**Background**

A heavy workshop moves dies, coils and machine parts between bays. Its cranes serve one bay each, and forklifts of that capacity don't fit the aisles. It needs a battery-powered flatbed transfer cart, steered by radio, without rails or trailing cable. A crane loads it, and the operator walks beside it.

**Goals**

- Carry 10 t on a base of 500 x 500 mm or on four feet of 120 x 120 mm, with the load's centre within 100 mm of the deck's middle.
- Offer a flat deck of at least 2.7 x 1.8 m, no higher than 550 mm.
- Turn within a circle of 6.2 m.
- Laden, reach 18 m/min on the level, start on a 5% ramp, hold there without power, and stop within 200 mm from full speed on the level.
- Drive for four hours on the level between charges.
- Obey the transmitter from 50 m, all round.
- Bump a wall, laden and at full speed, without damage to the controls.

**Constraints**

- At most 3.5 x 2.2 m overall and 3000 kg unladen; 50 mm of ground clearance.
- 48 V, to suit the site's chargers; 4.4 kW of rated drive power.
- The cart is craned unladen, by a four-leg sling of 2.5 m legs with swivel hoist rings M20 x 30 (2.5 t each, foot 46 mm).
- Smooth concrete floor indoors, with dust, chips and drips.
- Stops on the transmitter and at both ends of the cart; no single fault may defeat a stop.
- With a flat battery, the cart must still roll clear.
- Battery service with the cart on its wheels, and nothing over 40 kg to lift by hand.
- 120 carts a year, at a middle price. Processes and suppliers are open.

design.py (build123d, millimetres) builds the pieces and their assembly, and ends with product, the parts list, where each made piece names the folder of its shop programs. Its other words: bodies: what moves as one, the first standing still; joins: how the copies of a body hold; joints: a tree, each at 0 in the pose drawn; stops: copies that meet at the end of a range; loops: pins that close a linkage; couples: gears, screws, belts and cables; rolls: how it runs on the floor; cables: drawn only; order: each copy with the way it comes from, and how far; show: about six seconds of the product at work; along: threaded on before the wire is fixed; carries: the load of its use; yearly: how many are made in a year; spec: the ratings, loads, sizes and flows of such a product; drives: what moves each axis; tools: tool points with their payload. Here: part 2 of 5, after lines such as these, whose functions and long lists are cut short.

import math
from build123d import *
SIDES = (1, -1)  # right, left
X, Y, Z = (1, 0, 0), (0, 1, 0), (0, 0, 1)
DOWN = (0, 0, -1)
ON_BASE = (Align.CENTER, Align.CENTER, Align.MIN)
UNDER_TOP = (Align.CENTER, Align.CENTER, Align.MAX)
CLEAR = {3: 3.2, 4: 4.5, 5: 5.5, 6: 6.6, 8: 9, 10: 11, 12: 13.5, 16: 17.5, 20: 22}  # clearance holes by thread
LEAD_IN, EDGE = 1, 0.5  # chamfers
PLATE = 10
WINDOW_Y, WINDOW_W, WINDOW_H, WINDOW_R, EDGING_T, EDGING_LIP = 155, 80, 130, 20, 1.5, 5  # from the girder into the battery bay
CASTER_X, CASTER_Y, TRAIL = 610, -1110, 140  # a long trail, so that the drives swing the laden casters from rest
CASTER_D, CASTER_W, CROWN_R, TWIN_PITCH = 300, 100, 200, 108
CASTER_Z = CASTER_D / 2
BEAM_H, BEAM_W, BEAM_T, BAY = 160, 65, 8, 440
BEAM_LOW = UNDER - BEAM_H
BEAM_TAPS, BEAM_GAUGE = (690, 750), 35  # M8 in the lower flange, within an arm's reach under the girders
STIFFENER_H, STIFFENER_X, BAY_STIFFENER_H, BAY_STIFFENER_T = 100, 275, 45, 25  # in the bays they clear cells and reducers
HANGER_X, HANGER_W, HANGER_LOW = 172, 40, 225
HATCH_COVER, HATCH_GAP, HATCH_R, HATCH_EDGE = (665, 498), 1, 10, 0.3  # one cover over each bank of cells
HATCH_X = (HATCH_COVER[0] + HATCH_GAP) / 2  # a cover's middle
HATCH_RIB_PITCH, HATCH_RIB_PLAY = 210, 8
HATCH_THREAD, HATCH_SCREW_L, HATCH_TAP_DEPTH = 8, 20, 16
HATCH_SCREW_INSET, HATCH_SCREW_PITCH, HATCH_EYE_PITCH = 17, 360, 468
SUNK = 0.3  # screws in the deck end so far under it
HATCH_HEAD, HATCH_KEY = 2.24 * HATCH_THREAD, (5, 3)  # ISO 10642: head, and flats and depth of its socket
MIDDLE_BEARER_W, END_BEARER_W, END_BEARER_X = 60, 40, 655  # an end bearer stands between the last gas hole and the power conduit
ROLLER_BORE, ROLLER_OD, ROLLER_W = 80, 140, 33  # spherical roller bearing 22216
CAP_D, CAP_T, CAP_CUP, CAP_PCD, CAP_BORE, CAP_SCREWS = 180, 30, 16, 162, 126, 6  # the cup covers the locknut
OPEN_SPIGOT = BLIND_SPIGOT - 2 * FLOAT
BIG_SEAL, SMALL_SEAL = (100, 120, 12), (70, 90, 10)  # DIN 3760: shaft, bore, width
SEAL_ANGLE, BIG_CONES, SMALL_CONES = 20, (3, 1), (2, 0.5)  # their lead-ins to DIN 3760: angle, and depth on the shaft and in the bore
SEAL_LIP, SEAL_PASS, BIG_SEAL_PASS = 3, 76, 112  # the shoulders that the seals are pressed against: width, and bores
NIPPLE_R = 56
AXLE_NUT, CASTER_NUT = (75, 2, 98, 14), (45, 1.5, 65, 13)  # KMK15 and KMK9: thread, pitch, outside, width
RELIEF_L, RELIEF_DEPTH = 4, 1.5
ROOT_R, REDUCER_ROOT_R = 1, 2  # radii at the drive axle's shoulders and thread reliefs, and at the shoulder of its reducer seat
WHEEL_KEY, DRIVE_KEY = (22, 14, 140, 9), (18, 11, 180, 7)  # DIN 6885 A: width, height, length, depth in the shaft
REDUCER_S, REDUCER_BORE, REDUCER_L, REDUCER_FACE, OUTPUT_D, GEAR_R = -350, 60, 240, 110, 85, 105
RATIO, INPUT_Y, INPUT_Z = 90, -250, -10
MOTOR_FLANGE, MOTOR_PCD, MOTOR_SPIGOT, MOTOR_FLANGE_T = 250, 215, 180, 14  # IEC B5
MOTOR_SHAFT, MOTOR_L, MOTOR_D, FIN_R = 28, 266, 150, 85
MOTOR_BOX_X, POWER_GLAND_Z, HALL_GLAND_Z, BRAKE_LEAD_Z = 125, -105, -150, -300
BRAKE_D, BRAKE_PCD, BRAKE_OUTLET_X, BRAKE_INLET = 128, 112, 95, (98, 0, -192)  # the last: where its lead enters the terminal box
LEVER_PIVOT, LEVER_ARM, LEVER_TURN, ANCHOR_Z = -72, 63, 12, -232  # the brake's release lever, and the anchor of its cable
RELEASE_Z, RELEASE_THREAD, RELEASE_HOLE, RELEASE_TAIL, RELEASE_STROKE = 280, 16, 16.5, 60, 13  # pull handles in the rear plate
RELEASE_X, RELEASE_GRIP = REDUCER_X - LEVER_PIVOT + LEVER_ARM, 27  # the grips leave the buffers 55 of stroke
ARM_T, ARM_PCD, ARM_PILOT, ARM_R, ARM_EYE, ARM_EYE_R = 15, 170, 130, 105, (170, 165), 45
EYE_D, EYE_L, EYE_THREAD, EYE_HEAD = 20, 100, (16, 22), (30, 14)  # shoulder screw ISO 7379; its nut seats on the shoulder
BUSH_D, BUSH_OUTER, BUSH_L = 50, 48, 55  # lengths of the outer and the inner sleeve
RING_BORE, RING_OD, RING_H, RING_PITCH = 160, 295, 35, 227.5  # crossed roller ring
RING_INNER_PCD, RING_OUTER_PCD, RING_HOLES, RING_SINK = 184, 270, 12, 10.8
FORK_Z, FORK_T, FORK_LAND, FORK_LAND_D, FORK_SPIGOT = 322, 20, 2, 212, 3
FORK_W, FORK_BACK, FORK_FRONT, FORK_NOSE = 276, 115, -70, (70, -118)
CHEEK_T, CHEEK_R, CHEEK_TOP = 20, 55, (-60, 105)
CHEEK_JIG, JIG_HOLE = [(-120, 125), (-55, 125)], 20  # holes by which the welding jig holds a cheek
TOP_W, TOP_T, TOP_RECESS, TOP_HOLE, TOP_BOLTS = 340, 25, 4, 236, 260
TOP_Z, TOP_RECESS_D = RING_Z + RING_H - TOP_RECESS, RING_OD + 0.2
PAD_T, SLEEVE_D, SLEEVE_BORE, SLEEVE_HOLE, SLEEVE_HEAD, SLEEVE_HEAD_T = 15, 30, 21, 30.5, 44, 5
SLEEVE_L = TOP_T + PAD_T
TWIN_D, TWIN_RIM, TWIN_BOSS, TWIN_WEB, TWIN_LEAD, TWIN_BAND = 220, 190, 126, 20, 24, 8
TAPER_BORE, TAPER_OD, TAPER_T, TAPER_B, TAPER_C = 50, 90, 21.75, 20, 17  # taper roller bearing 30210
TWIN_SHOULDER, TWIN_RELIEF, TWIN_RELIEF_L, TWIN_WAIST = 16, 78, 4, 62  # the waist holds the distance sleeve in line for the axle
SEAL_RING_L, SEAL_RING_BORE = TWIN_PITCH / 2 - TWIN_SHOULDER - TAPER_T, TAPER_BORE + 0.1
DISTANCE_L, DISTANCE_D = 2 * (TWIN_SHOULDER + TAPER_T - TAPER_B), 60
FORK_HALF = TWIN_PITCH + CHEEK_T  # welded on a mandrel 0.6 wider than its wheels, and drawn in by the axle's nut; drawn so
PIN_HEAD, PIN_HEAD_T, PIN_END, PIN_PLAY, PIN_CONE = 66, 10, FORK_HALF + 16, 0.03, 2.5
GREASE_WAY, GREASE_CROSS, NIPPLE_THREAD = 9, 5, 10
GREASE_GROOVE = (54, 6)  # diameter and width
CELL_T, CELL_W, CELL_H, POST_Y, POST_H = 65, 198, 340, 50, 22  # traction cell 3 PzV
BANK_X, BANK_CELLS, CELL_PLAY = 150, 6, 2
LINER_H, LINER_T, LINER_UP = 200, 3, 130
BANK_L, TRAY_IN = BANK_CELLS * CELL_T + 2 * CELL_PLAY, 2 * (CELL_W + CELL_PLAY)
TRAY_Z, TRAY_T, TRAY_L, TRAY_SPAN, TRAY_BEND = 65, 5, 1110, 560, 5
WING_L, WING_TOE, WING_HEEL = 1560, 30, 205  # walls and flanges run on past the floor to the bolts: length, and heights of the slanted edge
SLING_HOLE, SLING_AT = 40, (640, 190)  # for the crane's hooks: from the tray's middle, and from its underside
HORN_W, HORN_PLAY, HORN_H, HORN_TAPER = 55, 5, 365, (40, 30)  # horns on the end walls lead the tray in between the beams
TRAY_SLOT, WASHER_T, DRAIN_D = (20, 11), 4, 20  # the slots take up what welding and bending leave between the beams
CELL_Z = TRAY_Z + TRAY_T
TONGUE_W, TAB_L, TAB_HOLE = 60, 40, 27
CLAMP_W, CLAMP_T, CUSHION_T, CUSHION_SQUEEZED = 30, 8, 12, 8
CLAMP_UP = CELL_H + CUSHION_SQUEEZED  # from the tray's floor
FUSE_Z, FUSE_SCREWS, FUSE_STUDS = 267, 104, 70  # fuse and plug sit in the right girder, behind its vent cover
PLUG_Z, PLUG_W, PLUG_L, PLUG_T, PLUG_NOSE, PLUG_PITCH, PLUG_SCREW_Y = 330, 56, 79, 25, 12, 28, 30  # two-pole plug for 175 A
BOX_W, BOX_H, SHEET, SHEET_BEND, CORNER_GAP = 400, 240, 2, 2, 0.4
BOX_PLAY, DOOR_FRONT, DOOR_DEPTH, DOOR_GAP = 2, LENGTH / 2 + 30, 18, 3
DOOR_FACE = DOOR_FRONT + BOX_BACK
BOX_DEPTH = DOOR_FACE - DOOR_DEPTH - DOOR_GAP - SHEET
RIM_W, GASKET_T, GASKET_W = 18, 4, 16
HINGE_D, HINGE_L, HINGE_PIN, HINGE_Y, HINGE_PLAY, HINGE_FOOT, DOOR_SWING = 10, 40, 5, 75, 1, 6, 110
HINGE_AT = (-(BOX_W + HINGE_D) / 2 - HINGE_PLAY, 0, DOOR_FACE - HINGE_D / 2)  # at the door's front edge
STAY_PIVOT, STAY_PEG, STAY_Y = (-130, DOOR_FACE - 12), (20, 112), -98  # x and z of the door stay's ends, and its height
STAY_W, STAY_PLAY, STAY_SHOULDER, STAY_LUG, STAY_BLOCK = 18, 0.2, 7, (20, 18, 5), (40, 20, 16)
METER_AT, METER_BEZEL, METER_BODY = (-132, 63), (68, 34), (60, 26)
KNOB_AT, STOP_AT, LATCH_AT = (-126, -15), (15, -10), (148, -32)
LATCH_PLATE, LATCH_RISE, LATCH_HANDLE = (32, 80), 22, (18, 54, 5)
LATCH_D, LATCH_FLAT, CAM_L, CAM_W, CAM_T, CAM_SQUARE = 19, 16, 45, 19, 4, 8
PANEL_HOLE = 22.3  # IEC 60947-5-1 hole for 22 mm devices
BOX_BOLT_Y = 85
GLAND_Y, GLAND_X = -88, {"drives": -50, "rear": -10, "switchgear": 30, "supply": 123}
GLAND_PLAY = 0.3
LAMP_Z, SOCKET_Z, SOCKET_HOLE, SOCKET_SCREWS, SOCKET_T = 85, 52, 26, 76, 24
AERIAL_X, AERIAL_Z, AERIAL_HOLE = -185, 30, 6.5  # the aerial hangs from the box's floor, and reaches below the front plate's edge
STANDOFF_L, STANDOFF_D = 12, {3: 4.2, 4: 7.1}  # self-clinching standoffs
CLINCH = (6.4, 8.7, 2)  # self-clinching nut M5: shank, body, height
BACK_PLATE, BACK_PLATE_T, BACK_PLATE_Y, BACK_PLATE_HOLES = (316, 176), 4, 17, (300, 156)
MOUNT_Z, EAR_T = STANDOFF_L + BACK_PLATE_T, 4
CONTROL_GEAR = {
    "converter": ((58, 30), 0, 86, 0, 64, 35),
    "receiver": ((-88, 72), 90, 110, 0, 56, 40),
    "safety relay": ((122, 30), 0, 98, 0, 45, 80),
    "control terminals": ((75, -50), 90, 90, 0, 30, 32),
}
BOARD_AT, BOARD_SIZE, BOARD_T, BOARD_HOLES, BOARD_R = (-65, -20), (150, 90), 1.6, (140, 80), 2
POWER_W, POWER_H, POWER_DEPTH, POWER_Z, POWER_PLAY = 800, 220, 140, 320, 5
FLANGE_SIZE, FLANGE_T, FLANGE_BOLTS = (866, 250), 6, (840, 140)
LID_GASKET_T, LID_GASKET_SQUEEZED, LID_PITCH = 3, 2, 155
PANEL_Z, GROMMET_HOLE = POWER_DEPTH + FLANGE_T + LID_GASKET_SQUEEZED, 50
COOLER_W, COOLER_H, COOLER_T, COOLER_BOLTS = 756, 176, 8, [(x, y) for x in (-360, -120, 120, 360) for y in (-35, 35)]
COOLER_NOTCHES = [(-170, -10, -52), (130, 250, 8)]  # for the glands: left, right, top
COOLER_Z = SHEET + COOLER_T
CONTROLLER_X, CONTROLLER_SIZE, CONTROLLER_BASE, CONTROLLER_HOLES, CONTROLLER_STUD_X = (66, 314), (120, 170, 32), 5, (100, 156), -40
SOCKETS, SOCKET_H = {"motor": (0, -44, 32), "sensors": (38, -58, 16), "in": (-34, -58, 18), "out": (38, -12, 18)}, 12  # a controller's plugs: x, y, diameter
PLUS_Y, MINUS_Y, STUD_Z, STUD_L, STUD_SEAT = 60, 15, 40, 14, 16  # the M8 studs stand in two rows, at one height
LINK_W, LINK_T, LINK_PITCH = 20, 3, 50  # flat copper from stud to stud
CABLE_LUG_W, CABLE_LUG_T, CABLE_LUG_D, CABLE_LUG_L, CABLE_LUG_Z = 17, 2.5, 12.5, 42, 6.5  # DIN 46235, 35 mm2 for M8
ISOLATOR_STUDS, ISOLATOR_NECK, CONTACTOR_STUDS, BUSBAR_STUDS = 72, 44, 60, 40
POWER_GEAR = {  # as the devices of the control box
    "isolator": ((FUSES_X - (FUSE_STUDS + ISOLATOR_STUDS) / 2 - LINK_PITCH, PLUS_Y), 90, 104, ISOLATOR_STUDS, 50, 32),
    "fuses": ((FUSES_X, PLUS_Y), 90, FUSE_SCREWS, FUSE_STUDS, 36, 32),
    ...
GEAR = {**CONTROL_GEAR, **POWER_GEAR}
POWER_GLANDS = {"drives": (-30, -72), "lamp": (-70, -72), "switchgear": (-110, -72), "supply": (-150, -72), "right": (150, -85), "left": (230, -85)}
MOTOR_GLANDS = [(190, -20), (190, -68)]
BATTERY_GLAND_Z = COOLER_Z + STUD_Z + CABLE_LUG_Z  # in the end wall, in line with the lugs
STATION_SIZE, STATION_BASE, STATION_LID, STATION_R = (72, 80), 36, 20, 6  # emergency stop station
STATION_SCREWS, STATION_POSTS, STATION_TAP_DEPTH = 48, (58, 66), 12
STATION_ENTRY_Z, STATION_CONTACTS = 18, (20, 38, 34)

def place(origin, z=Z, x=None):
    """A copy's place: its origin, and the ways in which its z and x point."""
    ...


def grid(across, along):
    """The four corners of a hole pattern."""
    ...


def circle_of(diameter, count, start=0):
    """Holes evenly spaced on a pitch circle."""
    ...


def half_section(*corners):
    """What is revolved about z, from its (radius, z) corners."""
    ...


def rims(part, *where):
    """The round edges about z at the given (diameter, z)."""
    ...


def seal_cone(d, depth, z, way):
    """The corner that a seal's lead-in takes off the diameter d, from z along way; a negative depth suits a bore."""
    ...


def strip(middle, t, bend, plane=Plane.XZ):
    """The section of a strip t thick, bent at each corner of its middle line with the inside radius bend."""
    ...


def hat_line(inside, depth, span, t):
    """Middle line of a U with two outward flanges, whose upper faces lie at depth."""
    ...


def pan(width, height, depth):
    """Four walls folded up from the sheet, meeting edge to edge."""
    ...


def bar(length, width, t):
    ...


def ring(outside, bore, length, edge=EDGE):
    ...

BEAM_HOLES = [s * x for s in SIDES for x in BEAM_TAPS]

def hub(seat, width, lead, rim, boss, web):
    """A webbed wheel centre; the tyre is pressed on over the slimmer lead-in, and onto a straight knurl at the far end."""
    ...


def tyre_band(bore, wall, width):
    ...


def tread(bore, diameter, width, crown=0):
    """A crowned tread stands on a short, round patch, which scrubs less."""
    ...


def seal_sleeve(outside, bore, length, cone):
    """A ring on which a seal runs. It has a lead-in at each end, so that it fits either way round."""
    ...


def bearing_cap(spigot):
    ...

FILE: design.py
def make_seal_cap():
    with BuildPart() as cap:
        add(bearing_cap(OPEN_SPIGOT))
        with Locations((0, 0, CAP_T)):
            CounterBoreHole(SEAL_PASS / 2, SMALL_SEAL[1] / 2, CAP_T - CAP_CUP - SEAL_LIP)
        revolve(seal_cone(SMALL_SEAL[1], -SMALL_CONES[1], CAP_T, -1), Axis.Z, mode=Mode.SUBTRACT)
        with Locations((0, -NIPPLE_R)):
            Hole(NIPPLE_THREAD / 2)  # tapped M10 x 1
    return cap.part


ARM_BOLTS = circle_of(ARM_PCD, 6)


def make_torque_arm():
    with BuildPart() as arm:
        reach = math.hypot(*ARM_EYE)
        side = [Vector(1, 0).rotate(Axis.Z, math.degrees(math.atan2(*ARM_EYE[::-1]) + s * math.acos((ARM_R - ARM_EYE_R) / reach))) for s in (-1, 1)]
        with BuildSketch():
            Circle(ARM_R)
            with Locations(ARM_EYE):
                Circle(ARM_EYE_R)
            Polygon(side[0] * ARM_R, Vector(ARM_EYE) + side[0] * ARM_EYE_R, Vector(ARM_EYE) + side[1] * ARM_EYE_R, side[1] * ARM_R, align=None)
        extrude(amount=ARM_T)
        Hole(ARM_PILOT / 2 + 0.15)
        with Locations(*ARM_BOLTS):
            Hole(CLEAR[16] / 2)
        with Locations(ARM_EYE):
            Hole(BUSH_D / 2)  # H7
    return arm.part


def make_arm_bush():
    with BuildPart() as bush:
        Cylinder(BUSH_D / 2 + 0.025, BUSH_OUTER)
        Cylinder(16, BUSH_L)
        Hole(EYE_D / 2 + 0.025)  # H9
    return bush.part


RACE_R = 62.5  # the spherical raceway


def make_roller_outer_ring():
    with BuildPart() as outer:
        Cylinder(ROLLER_OD / 2, ROLLER_W)
        chamfer(outer.edges().filter_by(GeomType.CIRCLE), 1.5)
        Sphere(RACE_R, mode=Mode.SUBTRACT)
    return outer.part


def make_roller_inner_ring():
    with BuildPart() as inner:  # the two rows of rollers are drawn as one ring
        Sphere(RACE_R - 0.05)
        Cylinder(RACE_R, ROLLER_W - 5, mode=Mode.INTERSECT)
        Cylinder(48, ROLLER_W)
        Hole(ROLLER_BORE / 2)
        chamfer(rims(inner, *[(ROLLER_BORE, s * ROLLER_W / 2) for s in SIDES]), 1.5)
    return inner.part


def lip_seal(shaft, bore, width):
    """Its back lies on z = 0. The housings' and casters' seals have their lips outward, so that spent grease is driven out past them."""
    r, h = shaft / 2, (bore - shaft) / 2
    outline = [(0.93, 0), (1, 0.1), (1, 1), (0.75, 1), (0.72, 0.28), (0.32, 0.28), (0.4, 0.9), (0.23, 0.95), (0, 0.72), (0.2, 0.28), (0.22, 0)]
    with BuildPart() as seal:
        revolve(half_section(*[(r + a * h, b * width) for a, b in outline]), Axis.Z)
    return seal.part


def locknut(thread, _, outside, width):
    with BuildPart() as nut:
        Cylinder(outside / 2, width, align=ON_BASE)
        chamfer(rims(nut, (outside, 0)), 2, 4)
        Hole(thread / 2)
        with PolarLocations(outside / 2, 4):
            Box(6, 7, 2 * width, mode=Mode.SUBTRACT)  # slots for the hook spanner
    return nut.part


def nipple(angled):
    """DIN 71412 grease nipple M10 x 1, straight or with its head toward +x."""
    with BuildPart() as part:
        Cylinder(NIPPLE_THREAD / 2, 5.5, align=UNDER_TOP)
        with BuildSketch():
            RegularPolygon(5.5, 6, major_radius=False, rotation=30)
        extrude(amount=10 if angled else 3)
        with Locations(place((5.5, 0, 6), X) if angled else place((0, 0, 3))):
            Cylinder(2.4, 4, align=ON_BASE)
            with Locations((0, 0, 5)):
                Sphere(3.25)
    return part.part


# ======== Gear motors, bought

CASE_OUTLINE = [(132, -72), (85, -130), (-175, -130), (-208, -85), (-208, 140), (-150, 212), (50, 212), (132, 108)]
INPUT = place((0, INPUT_Y, INPUT_Z), Y)  # the motor's flange face in the reducer's frame
MOTOR_BOLTS, ARM_TAP_DEPTH = circle_of(MOTOR_PCD, 4, 45), 24


def make_reducer_case():
    with BuildPart() as case:
        with BuildSketch(Plane.YZ) as outline:
            Polygon(*CASE_OUTLINE[::-1], align=None)
            fillet(outline.vertices(), 25)
        extrude(amount=REDUCER_FACE - 10, both=True)
        Cylinder(ARM_R - 3, 2 * REDUCER_FACE, rotation=(0, 90, 0))
        Cylinder(ARM_PILOT / 2, 2 * REDUCER_FACE + 8, rotation=(0, 90, 0))
        with Locations(INPUT):
            Cylinder(MOTOR_FLANGE / 2, 18, align=ON_BASE)
            Cylinder(80, 46, align=ON_BASE)
            Cylinder(MOTOR_SPIGOT / 2, 5, align=ON_BASE, mode=Mode.SUBTRACT)
            Cylinder(25.05, 60, align=ON_BASE, mode=Mode.SUBTRACT)
            with Locations((0, 0, 12)):
                Cylinder(40.05, 16, align=ON_BASE, mode=Mode.SUBTRACT)  # seat of the input bearing
            with Locations(*MOTOR_BOLTS):
                Cylinder(6, 18, align=ON_BASE, mode=Mode.SUBTRACT)
        with BuildSketch(Plane.YZ):  # the oil room
            add(offset(outline.sketch_local, -12, mode=Mode.PRIVATE))
        extrude(amount=REDUCER_FACE - 28, both=True, mode=Mode.SUBTRACT)
        Cylinder(OUTPUT_D / 2 + 0.05, REDUCER_L, rotation=(0, 90, 0), mode=Mode.SUBTRACT)
        with Locations(*[(s * REDUCER_FACE, y, z) for s in SIDES for y, z in ARM_BOLTS]):
            Cylinder(8, 2 * ARM_TAP_DEPTH, rotation=(0, 90, 0), mode=Mode.SUBTRACT)
    return case.part


def make_reducer_output():
    with BuildPart() as output:
        Cylinder(OUTPUT_D / 2, REDUCER_L)
        Cylinder(OUTPUT_D / 2 + 10, 2 * (REDUCER_FACE - 28) - 0.1)
        Cylinder(GEAR_R, 70)  # the last wheel
        Hole(REDUCER_BORE / 2)
        chamfer(rims(output, *[(REDUCER_BORE, s * REDUCER_L / 2) for s in SIDES]), REDUCER_ROOT_R)  # clears the radius at the axle's shoulder
        Box(REDUCER_BORE / 2 + 4.4, DRIVE_KEY[0], REDUCER_L, align=(Align.MIN, Align.CENTER, Align.CENTER), mode=Mode.SUBTRACT)
    return output.part


def make_reducer_input():
    end = -INPUT_Y - GEAR_R - 0.2
    with BuildPart() as pinion:
        revolve(half_section((MOTOR_SHAFT / 2, 6), (25, 6), (25, 12.05), (40, 12.05), (40, 27.95), (25, 27.95), (25, 70), (15, 70), (15, end - 25),
                             (28, end - 25), (28, end), (0, end), (0, 62), (MOTOR_SHAFT / 2, 62)), Axis.Z)
        Box(MOTOR_SHAFT / 2 + 3.3, 8, 62, align=(Align.MIN, Align.CENTER, Align.MIN), mode=Mode.SUBTRACT)
    return pinion.part


def make_motor_housing():
    with BuildPart() as housing:
        Cylinder(MOTOR_D / 2, MOTOR_L, align=UNDER_TOP)
        with Locations((0, 0, -40)):
            with PolarLocations(FIN_R - 7, 24):
                Box(14, 4, MOTOR_L - 40, align=UNDER_TOP)
        Cylinder(FIN_R, MOTOR_L, align=UNDER_TOP, mode=Mode.INTERSECT)
        Cylinder(MOTOR_FLANGE / 2, MOTOR_FLANGE_T, align=UNDER_TOP)
        Cylinder(MOTOR_SPIGOT / 2 - 0.025, 4, align=ON_BASE)
        with Locations((MOTOR_BOX_X - 15, 0, (POWER_GLAND_Z + HALL_GLAND_Z) / 2)):
            Box(50, 90, 110, align=(Align.MAX, Align.CENTER, Align.CENTER))  # terminal box
        for z, r in ((POWER_GLAND_Z, 16), (HALL_GLAND_Z, 8)):
            with Locations(place((MOTOR_BOX_X, 0, z), X)):
                Cylinder(r, 15, align=UNDER_TOP)
        with Locations(BRAKE_INLET):
            Cylinder(7, 15, align=ON_BASE)
        with Locations((-MOTOR_D / 2 + 4, 0, ANCHOR_Z)):
            Box(LEVER_ARM + 12, 20, 8, align=(Align.MAX, Align.CENTER, Align.MAX))  # anchor of the release cable
        with Locations((LEVER_PIVOT - LEVER_ARM, 0, ANCHOR_Z)):
            Hole(1.5, 8)
        with Locations((0, 0, -22)):
            Cylinder(67, MOTOR_L - 44, align=UNDER_TOP, mode=Mode.SUBTRACT)
        Hole(15.05)
        with Locations(*MOTOR_BOLTS):
            Cylinder(CLEAR[12] / 2, MOTOR_FLANGE_T, align=UNDER_TOP, mode=Mode.SUBTRACT)
    return housing.part


def make_motor_stator():
    with BuildPart() as stator:  # the iron stack with its winding heads
        revolve(half_section((41, -195), (44, -195), (44, -217), (62, -217), (62, -195), (67, -195), (67, -60), (62, -60), (62, -38), (44, -38), (44, -60), (41, -60)), Axis.Z)
    return stator.part


def make_motor_rotor():
    end = 22 - MOTOR_L + 0.05
    with BuildPart() as rotor:
        revolve(half_section((0, -372), (12.5, -372), (12.5, -MOTOR_L), (15, -MOTOR_L), (15, end), (19, end), (19, -195), (40, -195), (40, -60),
                             (19, -60), (19, -22.05), (15, -22.05), (15, 0), (MOTOR_SHAFT / 2, 0), (MOTOR_SHAFT / 2, 60), (0, 60)), Axis.Z)
        with Locations((0, 0, 8)):
            Box(MOTOR_SHAFT / 2 + 3, 8, 50, align=(Align.MIN, Align.CENTER, Align.MIN))  # its key
    return rotor.part


def make_hall_board():
    with BuildPart() as board:
        with Locations((0, 0, 22 - MOTOR_L)):
            Cylinder(50, 4, align=ON_BASE)
            Hole(22)
            with PolarLocations(27, 3):
                Box(4, 4, 12, align=ON_BASE)
    return board.part


BRAKE_POSTS = circle_of(BRAKE_PCD, 3, 90)


def make_brake_coil():
    with BuildPart() as coil:
        with Locations((0, 0, -MOTOR_L - 16.4)):
            Cylinder(BRAKE_D / 2, 32, align=UNDER_TOP)
        with Locations(*[(x, y, -MOTOR_L) for x, y in BRAKE_POSTS]):
            Cylinder(5.5, 20, align=UNDER_TOP)
        with Locations(place((BRAKE_OUTLET_X, 0, BRAKE_LEAD_Z), X)):
            Cylinder(7, 36, align=UNDER_TOP)  # lead outlet
        with Locations(*[(LEVER_PIVOT + 3, s * 8.1, BRAKE_LEAD_Z) for s in SIDES]):
            Box(16, 4, 14)  # ears of the release lever
        with Locations(place((LEVER_PIVOT, 0, BRAKE_LEAD_Z), Y)):
            Cylinder(3, 16)
        Cylinder(22, 2 * MOTOR_L, align=UNDER_TOP, mode=Mode.SUBTRACT)
    return coil.part


def make_brake_lever():
    with BuildPart() as lever:  # draws the brake's plate off its disc, against the springs
        with BuildSketch(Plane.XZ):
            with Locations((LEVER_PIVOT, BRAKE_LEAD_Z)):
                Circle(6.5)
                Rectangle(LEVER_ARM + 7, 8, align=(Align.MAX, Align.CENTER))
                Circle(3.05, mode=Mode.SUBTRACT)
        extrude(amount=6, both=True)
        with Locations((LEVER_PIVOT - LEVER_ARM, 0, BRAKE_LEAD_Z)):
            Hole(1.5)  # for the cable's wire
    return lever.part


def make_brake_plate():
    with BuildPart() as plate:  # drawn released
        with Locations((0, 0, -MOTOR_L - 9.4)):
            Cylinder(BRAKE_D / 2, 7, align=UNDER_TOP)
            Hole(25)
            with Locations(*BRAKE_POSTS):
                Hole(5.6)
    return plate.part


def make_brake_disc():
    with BuildPart() as disc:
        with Locations((0, 0, -MOTOR_L - 0.2)):
            Cylinder(48, 9, align=UNDER_TOP)
            Cylinder(21, 20, align=UNDER_TOP)
            Hole(12.5)
    return disc.part


def make_motor_fan():
    with BuildPart() as fan:
        with Locations((0, 0, -342)):
            Cylinder(20, 28, align=UNDER_TOP)
            Cylinder(60, 3, align=UNDER_TOP)
            with PolarLocations(47, 9):
                Box(58, 2.5, 26, align=UNDER_TOP)
            Hole(12.5)
    return fan.part


def make_motor_cowl():
    with BuildPart() as cowl:
        revolve(half_section((FIN_R, -245), (FIN_R, -369), (FIN_R - 13, -382), (0, -382), (0, -383.5), (FIN_R - 12.4, -383.5), (FIN_R + 1.5, -369.6), (FIN_R + 1.5, -245)), Axis.Z)
        with Locations((0, 0, -383)):
            with GridLocations(13, 0, 7, 1):
                Box(8, 100, 4, mode=Mode.SUBTRACT)  # air inlet
        with Locations(place((0, 0, BRAKE_LEAD_Z), X)):
            Hole(12)
    return cowl.part


def make_release_body():
    with BuildPart() as body:  # stands on the rear plate's face at z = 0
        with BuildSketch():
            RegularPolygon(11, 6, major_radius=False)
        extrude(amount=6)
        Cylinder(RELEASE_THREAD / 2, 22, align=UNDER_TOP)
        Cylinder(6, RELEASE_TAIL, align=UNDER_TOP)
        with Locations((0, 0, 6)):
            CounterBoreHole(1.5, 4.05, RELEASE_TAIL)
    return body.part


def make_release_handle():
    with BuildPart() as handle:  # pulled out and given a quarter turn, it stays
        with Locations((0, 0, 6 - RELEASE_TAIL)):
            Cylinder(4, RELEASE_TAIL + RELEASE_GRIP - 6, align=ON_BASE)
        with Locations(place((0, 0, RELEASE_GRIP), Y)):
            Cylinder(8, 76)
        fillet(handle.edges().filter_by(GeomType.CIRCLE).filter_by(lambda e: e.radius > 5), 5)
    return handle.part


# ======== Casters

RING_OUTER_HOLES, RING_INNER_HOLES = circle_of(RING_OUTER_PCD, RING_HOLES), circle_of(RING_INNER_PCD, RING_HOLES, 180 / RING_HOLES)


def top_outline():
    with BuildSketch() as outline:
        RectangleRounded(TOP_W, TOP_W, 20)
        Circle(TOP_HOLE / 2, mode=Mode.SUBTRACT)
        with Locations(*grid(TOP_BOLTS, TOP_BOLTS)):
            Circle(SLEEVE_HOLE / 2, mode=Mode.SUBTRACT)
    return outline.sketch


def make_caster_plate():
    with BuildPart() as plate:
        extrude(top_outline(), TOP_T)
        Cylinder(TOP_RECESS_D / 2, TOP_RECESS, align=ON_BASE, mode=Mode.SUBTRACT)  # locates the outer ring
        with Locations(*RING_OUTER_HOLES):
            Hole(10 / 2)  # tapped M10
    return plate.part


def make_caster_pad():
    with BuildPart() as pad:
        extrude(top_outline(), PAD_T)
    return pad.part


def make_pad_sleeve():
    with BuildPart() as sleeve:  # takes the bolt's clamping force, so that the rubber is free to soften shocks
        Cylinder(SLEEVE_D / 2, SLEEVE_L, align=ON_BASE)
        Cylinder(SLEEVE_HEAD / 2, SLEEVE_HEAD_T, align=UNDER_TOP)
        chamfer(rims(sleeve, (SLEEVE_D, SLEEVE_L), (SLEEVE_HEAD, -SLEEVE_HEAD_T)), EDGE)
        Hole(SLEEVE_BORE / 2)
    return sleeve.part


def make_swivel_outer_ring():
    p, h, mid = RING_PITCH / 2 + 0.1, 10, RING_H / 2
    with BuildPart() as outer:
        revolve(half_section((p, 0), (RING_OD / 2, 0), (RING_OD / 2, RING_H), (p, RING_H), (p, mid + h), (p + h, mid), (p, mid - h)), Axis.Z)
        chamfer(rims(outer, (RING_OD, 0), (RING_OD, RING_H)), 1.5)
        with Locations(*RING_OUTER_HOLES):
            Hole(CLEAR[10] / 2)
            Cylinder(17.5 / 2, RING_SINK, align=ON_BASE, mode=Mode.SUBTRACT)
    return outer.part

def make_swivel_inner_ring():
    p, h, mid = RING_PITCH / 2, 10, RING_H / 2
    with BuildPart() as inner:  # the row of crossed rollers is drawn as one ridge
        revolve(half_section((RING_BORE / 2, 0), (p, 0), (p, mid - h), (p + h, mid), (p, mid + h), (p, RING_H), (RING_BORE / 2, RING_H)), Axis.Z)
        chamfer(rims(inner, (RING_BORE, 0), (RING_BORE, RING_H)), 1)
        with Locations(*RING_INNER_HOLES):
            Hole(10 / 2)
    return inner.part


FORK_SPIGOT_D, FORK_HOLE = RING_BORE - 0.04, 100


def make_fork_plate():
    half = [FORK_NOSE, (FORK_W / 2, FORK_FRONT), (FORK_W / 2, FORK_BACK)]
    with BuildPart() as plate:
        with BuildSketch() as outline:
            Polygon(*half, *[(-x, y) for x, y in half[::-1]], align=None)
            fillet(outline.vertices(), 10)
        extrude(amount=FORK_T)
        Cylinder(FORK_LAND_D / 2, FORK_T + FORK_LAND, align=ON_BASE)  # touches the inner ring only
        Cylinder(FORK_SPIGOT_D / 2, FORK_T + FORK_LAND + FORK_SPIGOT, align=ON_BASE)
        Hole(FORK_HOLE / 2)
        with Locations(*RING_INNER_HOLES):
            Hole(CLEAR[10] / 2)
    return plate.part


def make_fork_cheek():
    top = [Vector(y - TRAIL, FORK_Z - CASTER_Z) for y in CHEEK_TOP]
    touch = [p.normalized().rotate(Axis.Z, s * math.degrees(math.acos(CHEEK_R / p.length))) * CHEEK_R for p, s in zip(top, SIDES)]
    with BuildPart() as cheek:
        with BuildSketch():
            Circle(CHEEK_R)
            Polygon(top[0], touch[0], touch[1], top[1], align=None)
        extrude(amount=CHEEK_T)
        Hole(TAPER_BORE / 2)  # H7, bored in line after welding
        chamfer(rims(cheek, (TAPER_BORE, 0), (TAPER_BORE, CHEEK_T)), LEAD_IN)
        with Locations(*CHEEK_JIG):
            Hole(JIG_HOLE / 2)
    return cheek.part


TWIN_BORE = TAPER_OD - 0.03  # N7


def make_caster_hub():
    with BuildPart() as part:
        add(hub(TWIN_D, CASTER_W, TWIN_LEAD, TWIN_RIM, TWIN_BOSS, TWIN_WEB))
        with Locations(place((0, 0, CASTER_W / 2)), place((0, 0, -CASTER_W / 2), DOWN)):
            CounterBoreHole(TWIN_WAIST / 2, TWIN_BORE / 2, CASTER_W / 2 - TWIN_SHOULDER)
            Hole(TWIN_RELIEF / 2, CASTER_W / 2 - TWIN_SHOULDER + TWIN_RELIEF_L)  # clears the bearing's cage
        chamfer(rims(part, *[(TWIN_WAIST, s * (TWIN_SHOULDER - TWIN_RELIEF_L)) for s in SIDES]), LEAD_IN)
        for s in SIDES:
            revolve(seal_cone(TWIN_BORE, -SMALL_CONES[1], s * CASTER_W / 2, -s), Axis.Z, mode=Mode.SUBTRACT)
    return part.part


def make_caster_tyre_band():
    return tyre_band(TWIN_D, TWIN_BAND, CASTER_W)


def make_caster_tyre():
    return tread(TWIN_D + 2 * TWIN_BAND, CASTER_D, CASTER_W, CROWN_R)


def taper_race(z):
    return 37.5 + z * math.tan(math.radians(16))


def make_taper_outer_ring():
    with BuildPart() as outer:
        revolve(half_section((taper_race(0), 0), (TAPER_OD / 2, 0), (TAPER_OD / 2, TAPER_C), (taper_race(TAPER_C), TAPER_C)), Axis.Z)
        chamfer(rims(outer, (TAPER_OD, 0)), 1.5)
    return outer.part


def make_taper_inner_ring():
    r, front = TAPER_BORE / 2, TAPER_T - TAPER_B
    with BuildPart() as inner:  # the rollers are drawn as one ring
        revolve(half_section((r, front), (r + 5, front), (r + 5, 4), (taper_race(2) - 0.05, 2), (taper_race(16) - 0.05, 16), (r + 9, 18),
                             (r + 9, TAPER_T), (r, TAPER_T)), Axis.Z)
    return inner.part


def make_seal_ring():
    return seal_sleeve(SMALL_SEAL[0], SEAL_RING_BORE, SEAL_RING_L, SMALL_CONES[0])


DISTANCE_BORE = TAPER_BORE + 0.5


def make_distance_sleeve():
    with BuildPart() as sleeve:  # faced to suit its wheel, for 0.05 of end play; the groove leads the grease round to the holes
        add(ring(DISTANCE_D, DISTANCE_BORE, DISTANCE_L))
        with Locations((0, 0, DISTANCE_L / 2)):
            Cylinder(GREASE_GROOVE[0] / 2, GREASE_GROOVE[1], mode=Mode.SUBTRACT)
        with Locations(place((0, 0, DISTANCE_L / 2), X)):
            Hole(GREASE_CROSS / 2)
    return sleeve.part


PIN_D, PIN_SHOULDER = TAPER_BORE - PIN_PLAY, FORK_HALF - 2
PIN_ENDS = (PIN_END, -FORK_HALF - PIN_HEAD_T)
GREASE_END = TWIN_PITCH / 2 - GREASE_CROSS


def make_caster_axle():
    thread, relief = CASTER_NUT[0] / 2, CASTER_NUT[0] / 2 - RELIEF_DEPTH
    with BuildPart() as axle:
        revolve(half_section((0, PIN_ENDS[1]), (PIN_HEAD / 2, PIN_ENDS[1]), (PIN_HEAD / 2, -FORK_HALF), (PIN_D / 2, -FORK_HALF), (PIN_D / 2, PIN_SHOULDER),
                             (relief, PIN_SHOULDER), (relief, PIN_SHOULDER + RELIEF_L), (thread, PIN_SHOULDER + RELIEF_L), (thread, PIN_END), (0, PIN_END)), Axis.Z)
        chamfer(rims(axle, (PIN_HEAD, PIN_ENDS[1]), (2 * thread, PIN_END)), LEAD_IN)
        chamfer(rims(axle, (PIN_D, PIN_SHOULDER)), PIN_CONE)  # lifts rings and sleeves into line
        for s, end in zip(SIDES, PIN_ENDS):  # a grease way to each wheel
            with Locations(place((0, 0, end), (0, 0, s))):
                Cylinder(GREASE_WAY / 2, abs(end) - GREASE_END, align=UNDER_TOP, mode=Mode.SUBTRACT)
                Cylinder(NIPPLE_THREAD / 2, 10, align=UNDER_TOP, mode=Mode.SUBTRACT)  # tapped M10 x 1
            with Locations(place((0, 0, s * TWIN_PITCH / 2), X)):
                Cylinder(GREASE_CROSS / 2, PIN_D, align=ON_BASE, mode=Mode.SUBTRACT)
    return axle.part


# ======== Battery hatch

HATCH_HOLES, HATCH_SINK = grid(HATCH_COVER[0] - 2 * HATCH_SCREW_INSET, HATCH_SCREW_PITCH), HATCH_HEAD + 2 * SUNK
HATCH_EYES = [(0, s * HATCH_EYE_PITCH / 2) for s in SIDES]
MIDDLE_BEARER_TAPS = [(y, s * (HATCH_X + x)) for s in SIDES for x, y in HATCH_HOLES if x < 0]
END_BEARER_TAPS = [(y, END_BEARER_X - HATCH_X - x) for x, y in HATCH_HOLES if x > 0]


def make_hatch_cover():
    """It lies on the flanges of the bay's beams and on two bearers; its screws only keep it down."""
    with BuildPart() as cover:
        with BuildSketch():
            RectangleRounded(*HATCH_COVER, HATCH_R)
        extrude(amount=PLATE)
        chamfer(cover.edges().group_by(Axis.Z)[-1], HATCH_EDGE)
        with Locations(*[(x, y, PLATE) for x, y in HATCH_HOLES]):
            CounterSinkHole(CLEAR[HATCH_THREAD] / 2, HATCH_SINK / 2, counter_sink_angle=90)
        with Locations(*HATCH_EYES):
            Hole(HATCH_THREAD / 2)  # tapped M8, over the flanges: two eye bolts DIN 580 jack the cover free and lift it
    return cover.part


def make_hatch_rib():
    return bar(BAY - 2 * HATCH_RIB_PLAY, BAY_STIFFENER_H, BAY_STIFFENER_T)


def bearer(width, taps):
    """A bar from beam to beam under a cover's edge; its x runs along the cart."""
    with BuildPart() as part:
        Box(BAY, width, BAY_STIFFENER_H, align=UNDER_TOP)
        with Locations(*taps):
            Hole(HATCH_THREAD / 2, HATCH_TAP_DEPTH)  # tapped M8
    return part.part


def make_middle_bearer():
    return bearer(MIDDLE_BEARER_W, MIDDLE_BEARER_TAPS)


def make_end_bearer():
    return bearer(END_BEARER_W, END_BEARER_TAPS)


# ======== Battery

TRAY_LINE = hat_line(TRAY_IN, BEAM_LOW - TRAY_Z, TRAY_SPAN, TRAY_T)
BAY_BOLT_Y, DRAINS = BAY / 2 + BEAM_GAUGE, [(0, s * (BANK_X + BANK_L / 2)) for s in SIDES]
PLUG_SCREWS = [(s * PLUG_PITCH / 2, PLUG_SCREW_Y) for s in SIDES]


def make_battery_tray():
    with BuildPart() as tray:  # its x runs along the cart
        extrude(strip(TRAY_LINE, TRAY_T, TRAY_BEND), WING_L / 2, both=True)
        with BuildSketch(Plane.YZ):
            for s in SIDES:
                Polygon(*[(s * TRAY_L / 2, 0), (s * WING_L / 2, 0), (s * WING_L / 2, WING_HEEL), (s * TRAY_L / 2, WING_TOE)][::s], align=None)
                with Locations((s * SLING_AT[0], SLING_AT[1])):
                    Circle(SLING_HOLE / 2)
        extrude(amount=TRAY_SPAN / 2, both=True, mode=Mode.SUBTRACT)
        with BuildSketch():
            with Locations(*[(s * BAY_BOLT_Y, y) for s in SIDES for y in BEAM_HOLES]):
                SlotOverall(*TRAY_SLOT)
            with Locations(*DRAINS):
                Circle(DRAIN_D / 2)
        extrude(amount=BEAM_LOW, mode=Mode.SUBTRACT)
    return tray.part


TRAY_END_H = BEAM_LOW - CELL_Z - 15
HORN_FOOT, HORN_OUT = BEAM_LOW - CELL_Z + HORN_PLAY, BAY / 2 - HORN_PLAY
HORN = [(TRAY_END_H, TRAY_IN / 2), (HORN_FOOT, TRAY_IN / 2), (HORN_FOOT, HORN_OUT), (HORN_H - HORN_TAPER[0], HORN_OUT),
        (HORN_H, HORN_OUT - HORN_TAPER[1]), (HORN_H, HORN_OUT - HORN_W), (TRAY_END_H, HORN_OUT - HORN_W)]
TONGUE_LINE = [(0, TRAY_T / 2), (CLAMP_UP - TRAY_T / 2, TRAY_T / 2), (CLAMP_UP - TRAY_T / 2, TAB_L)]


def tray_end_outline():
    with BuildSketch() as outline:
        Rectangle(TRAY_END_H, TRAY_IN, align=(Align.MIN, Align.CENTER))
        chamfer(outline.vertices().group_by(Axis.X)[0], 8)
        for s in SIDES:
            Polygon(*[(x, s * y) for x, y in HORN][::-s], align=None)
    return outline.sketch


def make_tray_end():
    with BuildPart() as end:
        extrude(tray_end_outline(), TRAY_T)
        extrude(strip(TONGUE_LINE, TRAY_T, TRAY_BEND), TONGUE_W / 2, both=True)
        with Locations(place((CLAMP_UP, 0, TAB_HOLE), X)):
            Hole(CLEAR[8] / 2, TRAY_T)
    return end.part


CLAMP_L, CLAMP_HOLES = BANK_L + 2 * TAB_L, [s * (BANK_L / 2 + TAB_HOLE) for s in SIDES]


def make_cell_clamp():
    with BuildPart() as clamp:
        Box(CLAMP_L, CLAMP_W, CLAMP_T, align=ON_BASE)
        with Locations(*[(x, 0) for x in CLAMP_HOLES]):
            Hole(CLEAR[8] / 2)
    return clamp.part


def make_cell_cushion():
    return bar(BANK_CELLS * CELL_T, CLAMP_W, CUSHION_T)  # takes up the cells' unequal heights


def make_cell_liner():
    return bar(BANK_CELLS * CELL_T, LINER_H, LINER_T)  # fills the play between cells and walls


def battery_plug():
    """One of two like halves: its nose reaches past y = 0 into the other, and its leads leave toward +y."""
    with BuildPart() as half:
        with BuildSketch():
            with Locations((0, PLUG_NOSE)):
                Rectangle(PLUG_W, PLUG_L - 2 * PLUG_NOSE, align=(Align.CENTER, Align.MIN))
            Rectangle(PLUG_W / 2, 2 * PLUG_NOSE, align=(Align.MIN, Align.CENTER))
        extrude(amount=PLUG_T)
        with Locations(*PLUG_SCREWS):
            Hole(CLEAR[6] / 2)
    return half.part


def make_cell():
    with BuildPart() as cell:
        Box(CELL_T, CELL_W, CELL_H, align=ON_BASE)
        fillet(cell.edges().filter_by(Axis.X).group_by(Axis.Z)[0], 8)
        with Locations((0, 0, CELL_H)):
            Cylinder(15, 12, align=ON_BASE)  # relief valve
            with Locations(*[(0, s * POST_Y) for s in SIDES]):
                Cylinder(13, POST_H, align=ON_BASE)
    return cell.part


def make_window_edging():
    def window(grown):
        with BuildSketch() as outline:
            RectangleRounded(WINDOW_W + 2 * grown, WINDOW_H + 2 * grown, WINDOW_R + grown)
        return outline.sketch

    with BuildPart() as edging:  # keeps the battery's leads off the web's cut edge
        extrude(window(EDGING_LIP) - window(-EDGING_T), PLATE / 2 + EDGING_T, both=True)
        extrude(window(EDGING_LIP) - window(0), PLATE / 2, both=True, mode=Mode.SUBTRACT)
    return edging.part


# ======== Control box

BOX_BOLTS = grid(2 * HANGER_X, 2 * BOX_BOLT_Y)
BACK_PLATE_POSTS = [(x, y + BACK_PLATE_Y) for x, y in grid(*BACK_PLATE_HOLES)]
BOARD_POSTS = [(BOARD_AT[0] + x, BOARD_AT[1] + y) for x, y in grid(*BOARD_HOLES)]
BACK_HOLES = [([(x, GLAND_Y) for x in GLAND_X.values()], 20 + GLAND_PLAY), (BOX_BOLTS, CLEAR[8]), (BACK_PLATE_POSTS, STANDOFF_D[4])]
WALL_HOLES = [  # side, y, z, diameter
    (-1, 0, LAMP_Z, PANEL_HOLE), (1, 0, SOCKET_Z, SOCKET_HOLE),
    *[(1, s * SOCKET_SCREWS / 2, SOCKET_Z, CLINCH[0]) for s in SIDES],
]
FLOOR_HOLES = [(*STAY_PEG, CLEAR[8]), (AERIAL_X, AERIAL_Z, AERIAL_HOLE)]  # x, z, diameter


def on_gear(name, along):
    """A point on the long axis of a device, in its box's frame."""
    (x, y), turn = GEAR[name][:2]
    return (x - along, y) if turn else (x, y + along)


GEAR_SCREWS, POWER_GEAR_SCREWS = [[on_gear(name, s * GEAR[name][2] / 2) for name in table for s in SIDES] for table in (CONTROL_GEAR, POWER_GEAR)]


def make_box():
    with BuildPart() as box:
        add(pan(BOX_W, BOX_H, BOX_DEPTH))
        for points, d in BACK_HOLES:
            with Locations(*[(x, y, SHEET) for x, y in points]):
                Hole(d / 2, SHEET)
        for s, y, z, d in WALL_HOLES:
            with Locations(place((s * BOX_W / 2, y, z), (s, 0, 0))):
                Hole(d / 2, SHEET)
        for x, z, d in FLOOR_HOLES:
            with Locations(place((x, -BOX_H / 2, z), (0, -1, 0))):
                Hole(d / 2, SHEET)
    return box.part


def frame_strip(inset, width, t):
    with BuildPart() as frame:
        with BuildSketch():
            RectangleRounded(BOX_W - 2 * inset, BOX_H - 2 * inset, 2)
            RectangleRounded(BOX_W - 2 * (inset + width), BOX_H - 2 * (inset + width), 5, mode=Mode.SUBTRACT)
        extrude(amount=t)
    return frame.part


def make_box_rim():
    return frame_strip(0, RIM_W, SHEET)


def make_door_gasket():
    return frame_strip(0, GASKET_W, GASKET_T)


def door_cutouts():
    """As seen from inside the door."""
    with BuildSketch() as holes:
        with Locations(*[(x, -y) for x, y in (KNOB_AT, STOP_AT)]):
            Circle(PANEL_HOLE / 2)
        with Locations((METER_AT[0], -METER_AT[1])):
            Rectangle(METER_BODY[0] + 0.4, METER_BODY[1] + 0.4)
        with Locations((LATCH_AT[0], -LATCH_AT[1])):
            Circle(LATCH_D / 2 + 0.1)
            with GridLocations(0, LATCH_FLAT + 0.2 + 4, 1, 2):
                Rectangle(LATCH_D, 4, mode=Mode.SUBTRACT)  # flats that keep the barrel from turning
    return holes.sketch


def make_door():
    with BuildPart() as door:
        add(pan(BOX_W, BOX_H, DOOR_DEPTH))
        extrude(door_cutouts(), SHEET, mode=Mode.SUBTRACT)
    return door.part


def stay_reach(angle):
    """From the stay's pivot to its peg, with the door open by the angle."""
    hinge = Vector(HINGE_AT[0], HINGE_AT[2])
    return Vector(STAY_PEG) - hinge - (Vector(STAY_PIVOT) - hinge).rotate(Axis.Z, angle)


def make_door_stay():
    shut, wide = stay_reach(0).length - 4, stay_reach(DOOR_SWING).length - (CLEAR[8] - 8) / 2
    with BuildPart() as stay:  # the end of its slot stops the door
        with BuildSketch():
            with Locations(((wide + 4) / 2, 0)):
                SlotCenterToCenter(wide + 4, STAY_W)
            with Locations(((shut + wide) / 2, 0)):
                SlotCenterToCenter(wide - shut, CLEAR[8], mode=Mode.SUBTRACT)
        extrude(amount=SHEET)
        Hole(STAY_SHOULDER / 2 + STAY_PLAY / 2)
    return stay.part


def make_stay_lug():
    with BuildPart() as lug:  # stands on the door's inner face
        with Locations((0, DOOR_FACE - SHEET - STAY_PIVOT[1], 0)):
            Box(*STAY_LUG, align=(Align.CENTER, Align.MAX, Align.MIN))
        Hole(5 / 2)  # tapped M5
    return lug.part


def make_stay_block():
    with BuildPart() as block:  # lies on the box's floor, against the rim
        with Locations((BOX_DEPTH - STAY_PEG[1], 0, 0)):
            Box(*STAY_BLOCK, align=(Align.MAX, Align.CENTER, Align.MIN))
        Hole(8 / 2)  # tapped M8
    return block.part


def make_back_plate():
    with BuildPart() as plate:
        with BuildSketch():
            with Locations((0, BACK_PLATE_Y)):
                RectangleRounded(*BACK_PLATE, 4)
        extrude(amount=BACK_PLATE_T)
        for points, d in ((BACK_PLATE_POSTS, CLEAR[4]), (BOARD_POSTS, STANDOFF_D[3]), (GEAR_SCREWS, 4)):  # the last are tapped M4
            with Locations(*points):
                Hole(d / 2)
    return plate.part


def make_logic_board():
    with BuildPart() as board:
        with BuildSketch():
            RectangleRounded(*BOARD_SIZE, BOARD_R)
        extrude(amount=BOARD_T)
        with Locations(*grid(*BOARD_HOLES)):
            Hole(CLEAR[3] / 2)
    return board.part


# ======== Power box

POWER_BACK_HOLES = [(list(POWER_GLANDS.values()), 20 + GLAND_PLAY), (MOTOR_GLANDS, 32 + GLAND_PLAY), (COOLER_BOLTS, CLEAR[5])]
LID_SCREWS = [((k - 2.5) * LID_PITCH, s * (POWER_H - RIM_W) / 2) for s in SIDES for k in range(6)]
CONTROLLER_TAPS = [(middle + x, y) for middle in CONTROLLER_X for x, y in grid(*CONTROLLER_HOLES)]
SHORT_LINK, LONG_LINK = (0, LINK_PITCH), (0, LINK_PITCH, LINK_PITCH + CONTROLLER_X[1] - CONTROLLER_X[0])  # their holes


def make_power_box():
    with BuildPart() as box:
        add(pan(POWER_W, POWER_H, POWER_DEPTH))
        for points, d in POWER_BACK_HOLES:
            with Locations(*[(x, y, SHEET) for x, y in points]):
                Hole(d / 2, SHEET)
        with Locations(*[place((-POWER_W / 2, y, BATTERY_GLAND_Z), (-1, 0, 0)) for y in (PLUS_Y, MINUS_Y)]):
            Hole((20 + GLAND_PLAY) / 2, SHEET)
    return box.part


def lid_frame(size, t, screw_hole):
    with BuildPart() as frame:
        with BuildSketch():
            RectangleRounded(*size, 4)
            RectangleRounded(POWER_W - 2 * RIM_W, POWER_H - 2 * RIM_W, 4, mode=Mode.SUBTRACT)
        extrude(amount=t)
        with Locations(*LID_SCREWS):
            Hole(screw_hole / 2)
    return frame.part


def make_power_box_flange():
    with BuildPart() as flange:
        add(lid_frame(FLANGE_SIZE, FLANGE_T, 6))  # tapped M6
        with Locations(*grid(*FLANGE_BOLTS)):
            Hole(CLEAR[8] / 2)
    return flange.part


def make_panel_gasket():
    return lid_frame((POWER_W, POWER_H), LID_GASKET_T, CLEAR[6])


def make_rear_panel():
    with BuildPart() as panel:  # the power box's lid; no lead is tied to it, and it comes off over the isolator's knob
        with BuildSketch():
            RectangleRounded(POWER_W, POWER_H, 4)
        extrude(amount=SHEET)
        for points, d in (([GEAR["isolator"][0]], GROMMET_HOLE), (LID_SCREWS, CLEAR[6])):
            with Locations(*points):
                Hole(d / 2)
    return panel.part


def make_cooling_plate():
    with BuildPart() as plate:  # spreads the controllers' heat over the box's back
        with BuildSketch():
            RectangleRounded(COOLER_W, COOLER_H, 6)
            for left, right, top in COOLER_NOTCHES:
                with Locations((left, top)):
                    RectangleRounded(right - left, COOLER_H, 10, align=(Align.MIN, Align.MAX), mode=Mode.SUBTRACT)
        extrude(amount=COOLER_T)
        for points, d in ((CONTROLLER_TAPS + COOLER_BOLTS, 5), (POWER_GEAR_SCREWS, 4)):  # tapped M5 and M4
            with Locations(*points):
                Hole(d / 2)
    return plate.part


def copper_link(holes):
    with BuildPart() as link:
        with Locations((holes[-1] / 2, 0, 0)):
            Box(holes[-1] + LINK_W, LINK_W, LINK_T, align=ON_BASE)
        with Locations(*[(x, 0) for x in holes]):
            Hole(CLEAR[8] / 2)
    return link.part


def make_short_link():
    return copper_link(SHORT_LINK)


def make_long_link():
    return copper_link(LONG_LINK)


def power_stud():
    """An M8 terminal stud on its seat; the rubber boots over the studs are left out."""
    with BuildPart() as terminal:
        Cylinder(STUD_SEAT / 2, STUD_Z, align=ON_BASE)
        Cylinder(8 / 2, STUD_Z + STUD_L, align=ON_BASE)
    return terminal.part


def make_motor_controller():
    w, length, h = CONTROLLER_SIZE
    with BuildPart() as controller:
        Box(w, length, CONTROLLER_BASE, align=ON_BASE)
        with BuildSketch():
            RectangleRounded(w - 4, length - 28, 8)
        extrude(amount=h)
        with Locations(*[(CONTROLLER_STUD_X, y) for y in (PLUS_Y, MINUS_Y)]):
            add(power_stud())
        for x, y, d in SOCKETS.values():
            with Locations((x, y, h)):
                Cylinder(d / 2, SOCKET_H, align=ON_BASE)
        with Locations(*grid(*CONTROLLER_HOLES)):
            Hole(CLEAR[5] / 2)
    return controller.part


def make_cable_lug():
    r = CABLE_LUG_D / 2
    with BuildPart() as lug:  # its cable leaves toward +x
        with BuildSketch():
            Circle(CABLE_LUG_W / 2)
            Rectangle(CABLE_LUG_L / 2, CABLE_LUG_W, align=(Align.MIN, Align.CENTER))
        extrude(amount=CABLE_LUG_T)
        Hole(8.4 / 2)
        with Locations(place((CABLE_LUG_L, 0, CABLE_LUG_Z), X)):
            Cylinder(r, CABLE_LUG_L - 16, align=UNDER_TOP)
            Hole(r - 2, 20)
    return lug.part


# ======== Bought fittings of the boxes; panel devices stand on the panel's front at z = 0

def switchgear(screws, studs, width, height):
    """A device that is screwed down by two ears."""
    with BuildPart() as device:
        with BuildSketch():
            RectangleRounded(min(width, 22), screws + 10, 4)
        extrude(amount=EAR_T)
        with BuildSketch():
            RectangleRounded(width, screws - 12, 4)
        extrude(amount=height)
        if studs:
            with Locations(*[(0, s * studs / 2) for s in SIDES]):
                add(power_stud())
        with Locations(*[(0, s * screws / 2) for s in SIDES]):
            Hole(CLEAR[4] / 2)
    return device.part


CONTACTOR_H, ISOLATOR_H, KNOB_COLLAR = 62, PANEL_Z + SHEET - COOLER_Z, 34


def make_main_contactor():
    with BuildPart() as contactor:
        add(switchgear(*GEAR["contactor"][2:]))
        Cylinder(18, CONTACTOR_H, align=ON_BASE)
    return contactor.part


def make_main_fuse():
    with BuildPart() as holder:  # ribs beside the studs keep the lugs from turning as their nuts are tightened
        add(switchgear(*GEAR["fuses"][2:]))
        with Locations(*grid(CABLE_LUG_W + 3.2, FUSE_STUDS + 6)):
            Box(3, 14, STUD_Z + CABLE_LUG_T - 0.3, align=ON_BASE)
    return holder.part


def make_isolator():
    with BuildPart() as isolator:  # its neck reaches through the lid
        add(switchgear(*GEAR["isolator"][2:]))
        Cylinder(ISOLATOR_NECK / 2, ISOLATOR_H + 9, align=ON_BASE)
        chamfer(rims(isolator, (ISOLATOR_NECK, ISOLATOR_H + 9)), 2)
        with Locations((0, 0, ISOLATOR_H + 9)):
            Hole(14.1, 7)
        with Locations((0, 0, ISOLATOR_H + 2)):
            Cylinder(KNOB_COLLAR / 2 + 0.1, 2.1, align=ON_BASE, mode=Mode.SUBTRACT)
    return isolator.part


def make_isolator_knob():
    with BuildPart() as knob:
        add(make_knob_handle())
        with Locations((0, 0, 2.05)):
            Cylinder(KNOB_COLLAR / 2, 2, align=ON_BASE)  # keeps it in the neck
    return knob.part


def make_stop_body():
    with BuildPart() as body:
        Cylinder(14.75, 11, align=ON_BASE)
        fillet(body.edges().group_by(Axis.Z)[-1], 1.2)
        Cylinder(11, 13, align=UNDER_TOP)
        with Locations((0, 0, 11)):
            Hole(9.1, 6)
    return body.part


def make_stop_head():
    with BuildPart() as head:
        with Locations((0, 0, 20)):
            Cylinder(20, 19, align=ON_BASE)
        fillet(head.edges().group_by(Axis.Z)[-1], 9.5)
        with Locations((0, 0, 10)):
            Cylinder(9, 12, align=ON_BASE)
    return head.part


def station_shell(height):
    """Half of the stop station's housing, open toward +z, with a post in each corner."""
    with BuildPart() as shell:
        with BuildSketch():
            RectangleRounded(*STATION_SIZE, STATION_R)
        extrude(amount=height)
        with BuildSketch(Plane.XY.offset(SHEET)):
            RectangleRounded(*[size - 2 * SHEET for size in STATION_SIZE], STATION_R - SHEET)
            with Locations(*grid(*STATION_SIZE)):
                RectangleRounded(4 * STATION_R, 4 * STATION_R, STATION_R - SHEET, mode=Mode.SUBTRACT)
        extrude(amount=height, mode=Mode.SUBTRACT)
    return shell.part

def make_station_base():
    with BuildPart() as base:  # the contacts stay in it when the lid is off, with their screws toward the fitter
        add(station_shell(STATION_BASE))
        Box(*STATION_CONTACTS, align=ON_BASE)
        Cylinder(4, STATION_BASE + 6, align=ON_BASE)  # plunger
        with Locations((0, 0, STATION_CONTACTS[2])):
            with GridLocations(10, 28, 2, 2):
                Hole(3, 1)  # terminal screws
        with Locations(*[(x, y, STATION_BASE) for x, y in grid(*STATION_POSTS)]):
            Hole(4 / 2, STATION_TAP_DEPTH)
        with Locations(*[(s * STATION_SCREWS / 2, 0) for s in SIDES]):
            Hole(CLEAR[4] / 2)
        with Locations(place((0, STATION_SIZE[1] / 2, STATION_ENTRY_Z), Y)):
            Hole((20 + GLAND_PLAY) / 2, SHEET)
    return base.part


def make_station_lid():
    with BuildPart() as lid:
        add(station_shell(STATION_LID), rotation=(180, 0, 0))
        fillet(lid.edges().group_by(Axis.Z)[-1], 1.5)
        add(make_stop_body())
        with Locations(*grid(*STATION_POSTS)):
            Hole(CLEAR[4] / 2)
    return lid.part


def make_panel_nut():
    with BuildPart() as nut:
        with Locations((0, 0, -SHEET)):
            Cylinder(14.5, 6, align=UNDER_TOP)
        with PolarLocations(14.5, 12):
            Hole(1.4)
        Hole(11)
    return nut.part


def contact_block(blocks):
    with BuildPart() as contacts:
        with Locations((0, 0, -13)):
            Box(29.5, 29.5, 6, align=UNDER_TOP)
            with GridLocations(10, 0, blocks, 1):
                Box(9.7, 38, 34, align=UNDER_TOP)
        with Locations((0, 0, -47)):
            with GridLocations(10, 28, blocks, 2):
                Cylinder(3, 2, mode=Mode.SUBTRACT)  # terminal screws
    return contacts.part


def make_knob_body():
    with BuildPart() as body:
        Cylinder(19, 9, align=ON_BASE)
        chamfer(body.edges().group_by(Axis.Z)[-1], 2)
        Cylinder(11, 13, align=UNDER_TOP)
        with Locations((0, 0, 9)):
            Hole(14.1, 7)
    return body.part


def make_knob_handle():
    with BuildPart() as handle:
        with Locations((0, 0, 2.05)):
            Cylinder(14, 7.5, align=ON_BASE)
        with BuildSketch(Plane.XY.offset(9.3)):
            RectangleRounded(9, 32, 4, rotation=45)
        extrude(amount=16, taper=3)
    return handle.part


def make_meter():
    with BuildPart() as meter:
        with BuildSketch():
            RectangleRounded(*METER_BEZEL, 2)
        extrude(amount=4)
        chamfer(meter.edges().group_by(Axis.Z)[-1], 1)
        Box(*METER_BODY, 35, align=UNDER_TOP)
        with Locations((0, 0, 4)):
            Box(50, 18, 1, align=UNDER_TOP, mode=Mode.SUBTRACT)
        add(make_meter_window(), mode=Mode.SUBTRACT)
    return meter.part


def make_meter_window():
    with BuildPart() as window:
        with Locations((0, 0, 2.5)):
            Box(52, 20, 1, align=ON_BASE)
    return window.part


def make_meter_clip():
    with BuildPart() as clip:
        with Locations((0, 0, -SHEET)):
            Box(*METER_BEZEL, 8, align=UNDER_TOP)
            Box(*METER_BODY, 8, align=UNDER_TOP, mode=Mode.SUBTRACT)
    return clip.part


LATCH_REACH = DOOR_FACE - BOX_DEPTH  # from the door's face to the back of the rim


def make_latch_body():
    with BuildPart() as body:
        Cylinder(LATCH_D / 2, LATCH_REACH - 0.1, align=UNDER_TOP)
        Box(LATCH_D, LATCH_FLAT, LATCH_REACH, align=UNDER_TOP, mode=Mode.INTERSECT)
        with BuildSketch():
            with Locations((0, LATCH_RISE)):
                RectangleRounded(*LATCH_PLATE, 6)
        extrude(amount=5)
        chamfer(body.edges().group_by(Axis.Z)[-1], 1.5)
        with BuildSketch(Plane.XY.offset(5)):
            with Locations((0, LATCH_RISE + 12)):
                RectangleRounded(20, 44, 3)  # finger recess
        extrude(amount=-3, mode=Mode.SUBTRACT)
        Hole(6.55)
    return body.part


def make_latch_barrel():
    with BuildPart() as barrel:
        with Locations((0, 0, 7)):
            Cylinder(8, 1.95, align=UNDER_TOP)
            Cylinder(6.5, LATCH_REACH + 7, align=UNDER_TOP)
        with BuildSketch(Plane.XY.offset(5.5)):  # the handle lies over the finger recess
            with Locations((0, (LATCH_HANDLE[1] - LATCH_HANDLE[0]) / 2)):
                RectangleRounded(*LATCH_HANDLE[:2], 5)
        extrude(amount=LATCH_HANDLE[2])
        with Locations((0, 0, 5.5 + LATCH_HANDLE[2])):
            Box(2, 8, 10, align=UNDER_TOP, mode=Mode.SUBTRACT)  # keyway
        with Locations((0, 0, -LATCH_REACH)):
            Box(CAM_SQUARE, CAM_SQUARE, CAM_T - 0.2, align=UNDER_TOP)
            Cylinder(4 / 2, 20, mode=Mode.SUBTRACT)  # tapped M4
    return barrel.part


def make_latch_cam():
    with BuildPart() as cam:
        with BuildSketch(Plane.XY.offset(-LATCH_REACH)):
            Circle(CAM_W / 2)
            Rectangle(CAM_L, CAM_W, align=(Align.MIN, Align.CENTER))
            Rectangle(CAM_SQUARE + 0.1, CAM_SQUARE + 0.1, mode=Mode.SUBTRACT)
        extrude(amount=-CAM_T)
        with BuildSketch(Plane.YZ.offset(CAM_L / 2)):  # ramps that draw the door in
            for s in SIDES:
                Polygon(*[(s * 3, -LATCH_REACH), (s * CAM_W / 2, -LATCH_REACH - 2.5), (s * CAM_W / 2, -LATCH_REACH)][::s], align=None)
        extrude(amount=CAM_L / 2, dir=X, mode=Mode.SUBTRACT)
    return cam.part


def thin_nut(thread, flats, height, panel=SHEET):
    with BuildPart() as nut:
        with BuildSketch(Plane.XY.offset(-panel)):
            RegularPolygon(flats / 2, 6, major_radius=False)
            Circle(thread / 2, mode=Mode.SUBTRACT)
        extrude(amount=-height)
    return nut.part


def knuckle(bore, *leaf):
    """Half a hinge, with the (x, y) corners of its leaf."""
    with BuildPart() as half:
        with BuildSketch():
            Circle(HINGE_D / 2)
            Polygon(*leaf, align=None)
            Circle(bore / 2, mode=Mode.SUBTRACT)
        extrude(amount=HINGE_L / 2)
    return half.part
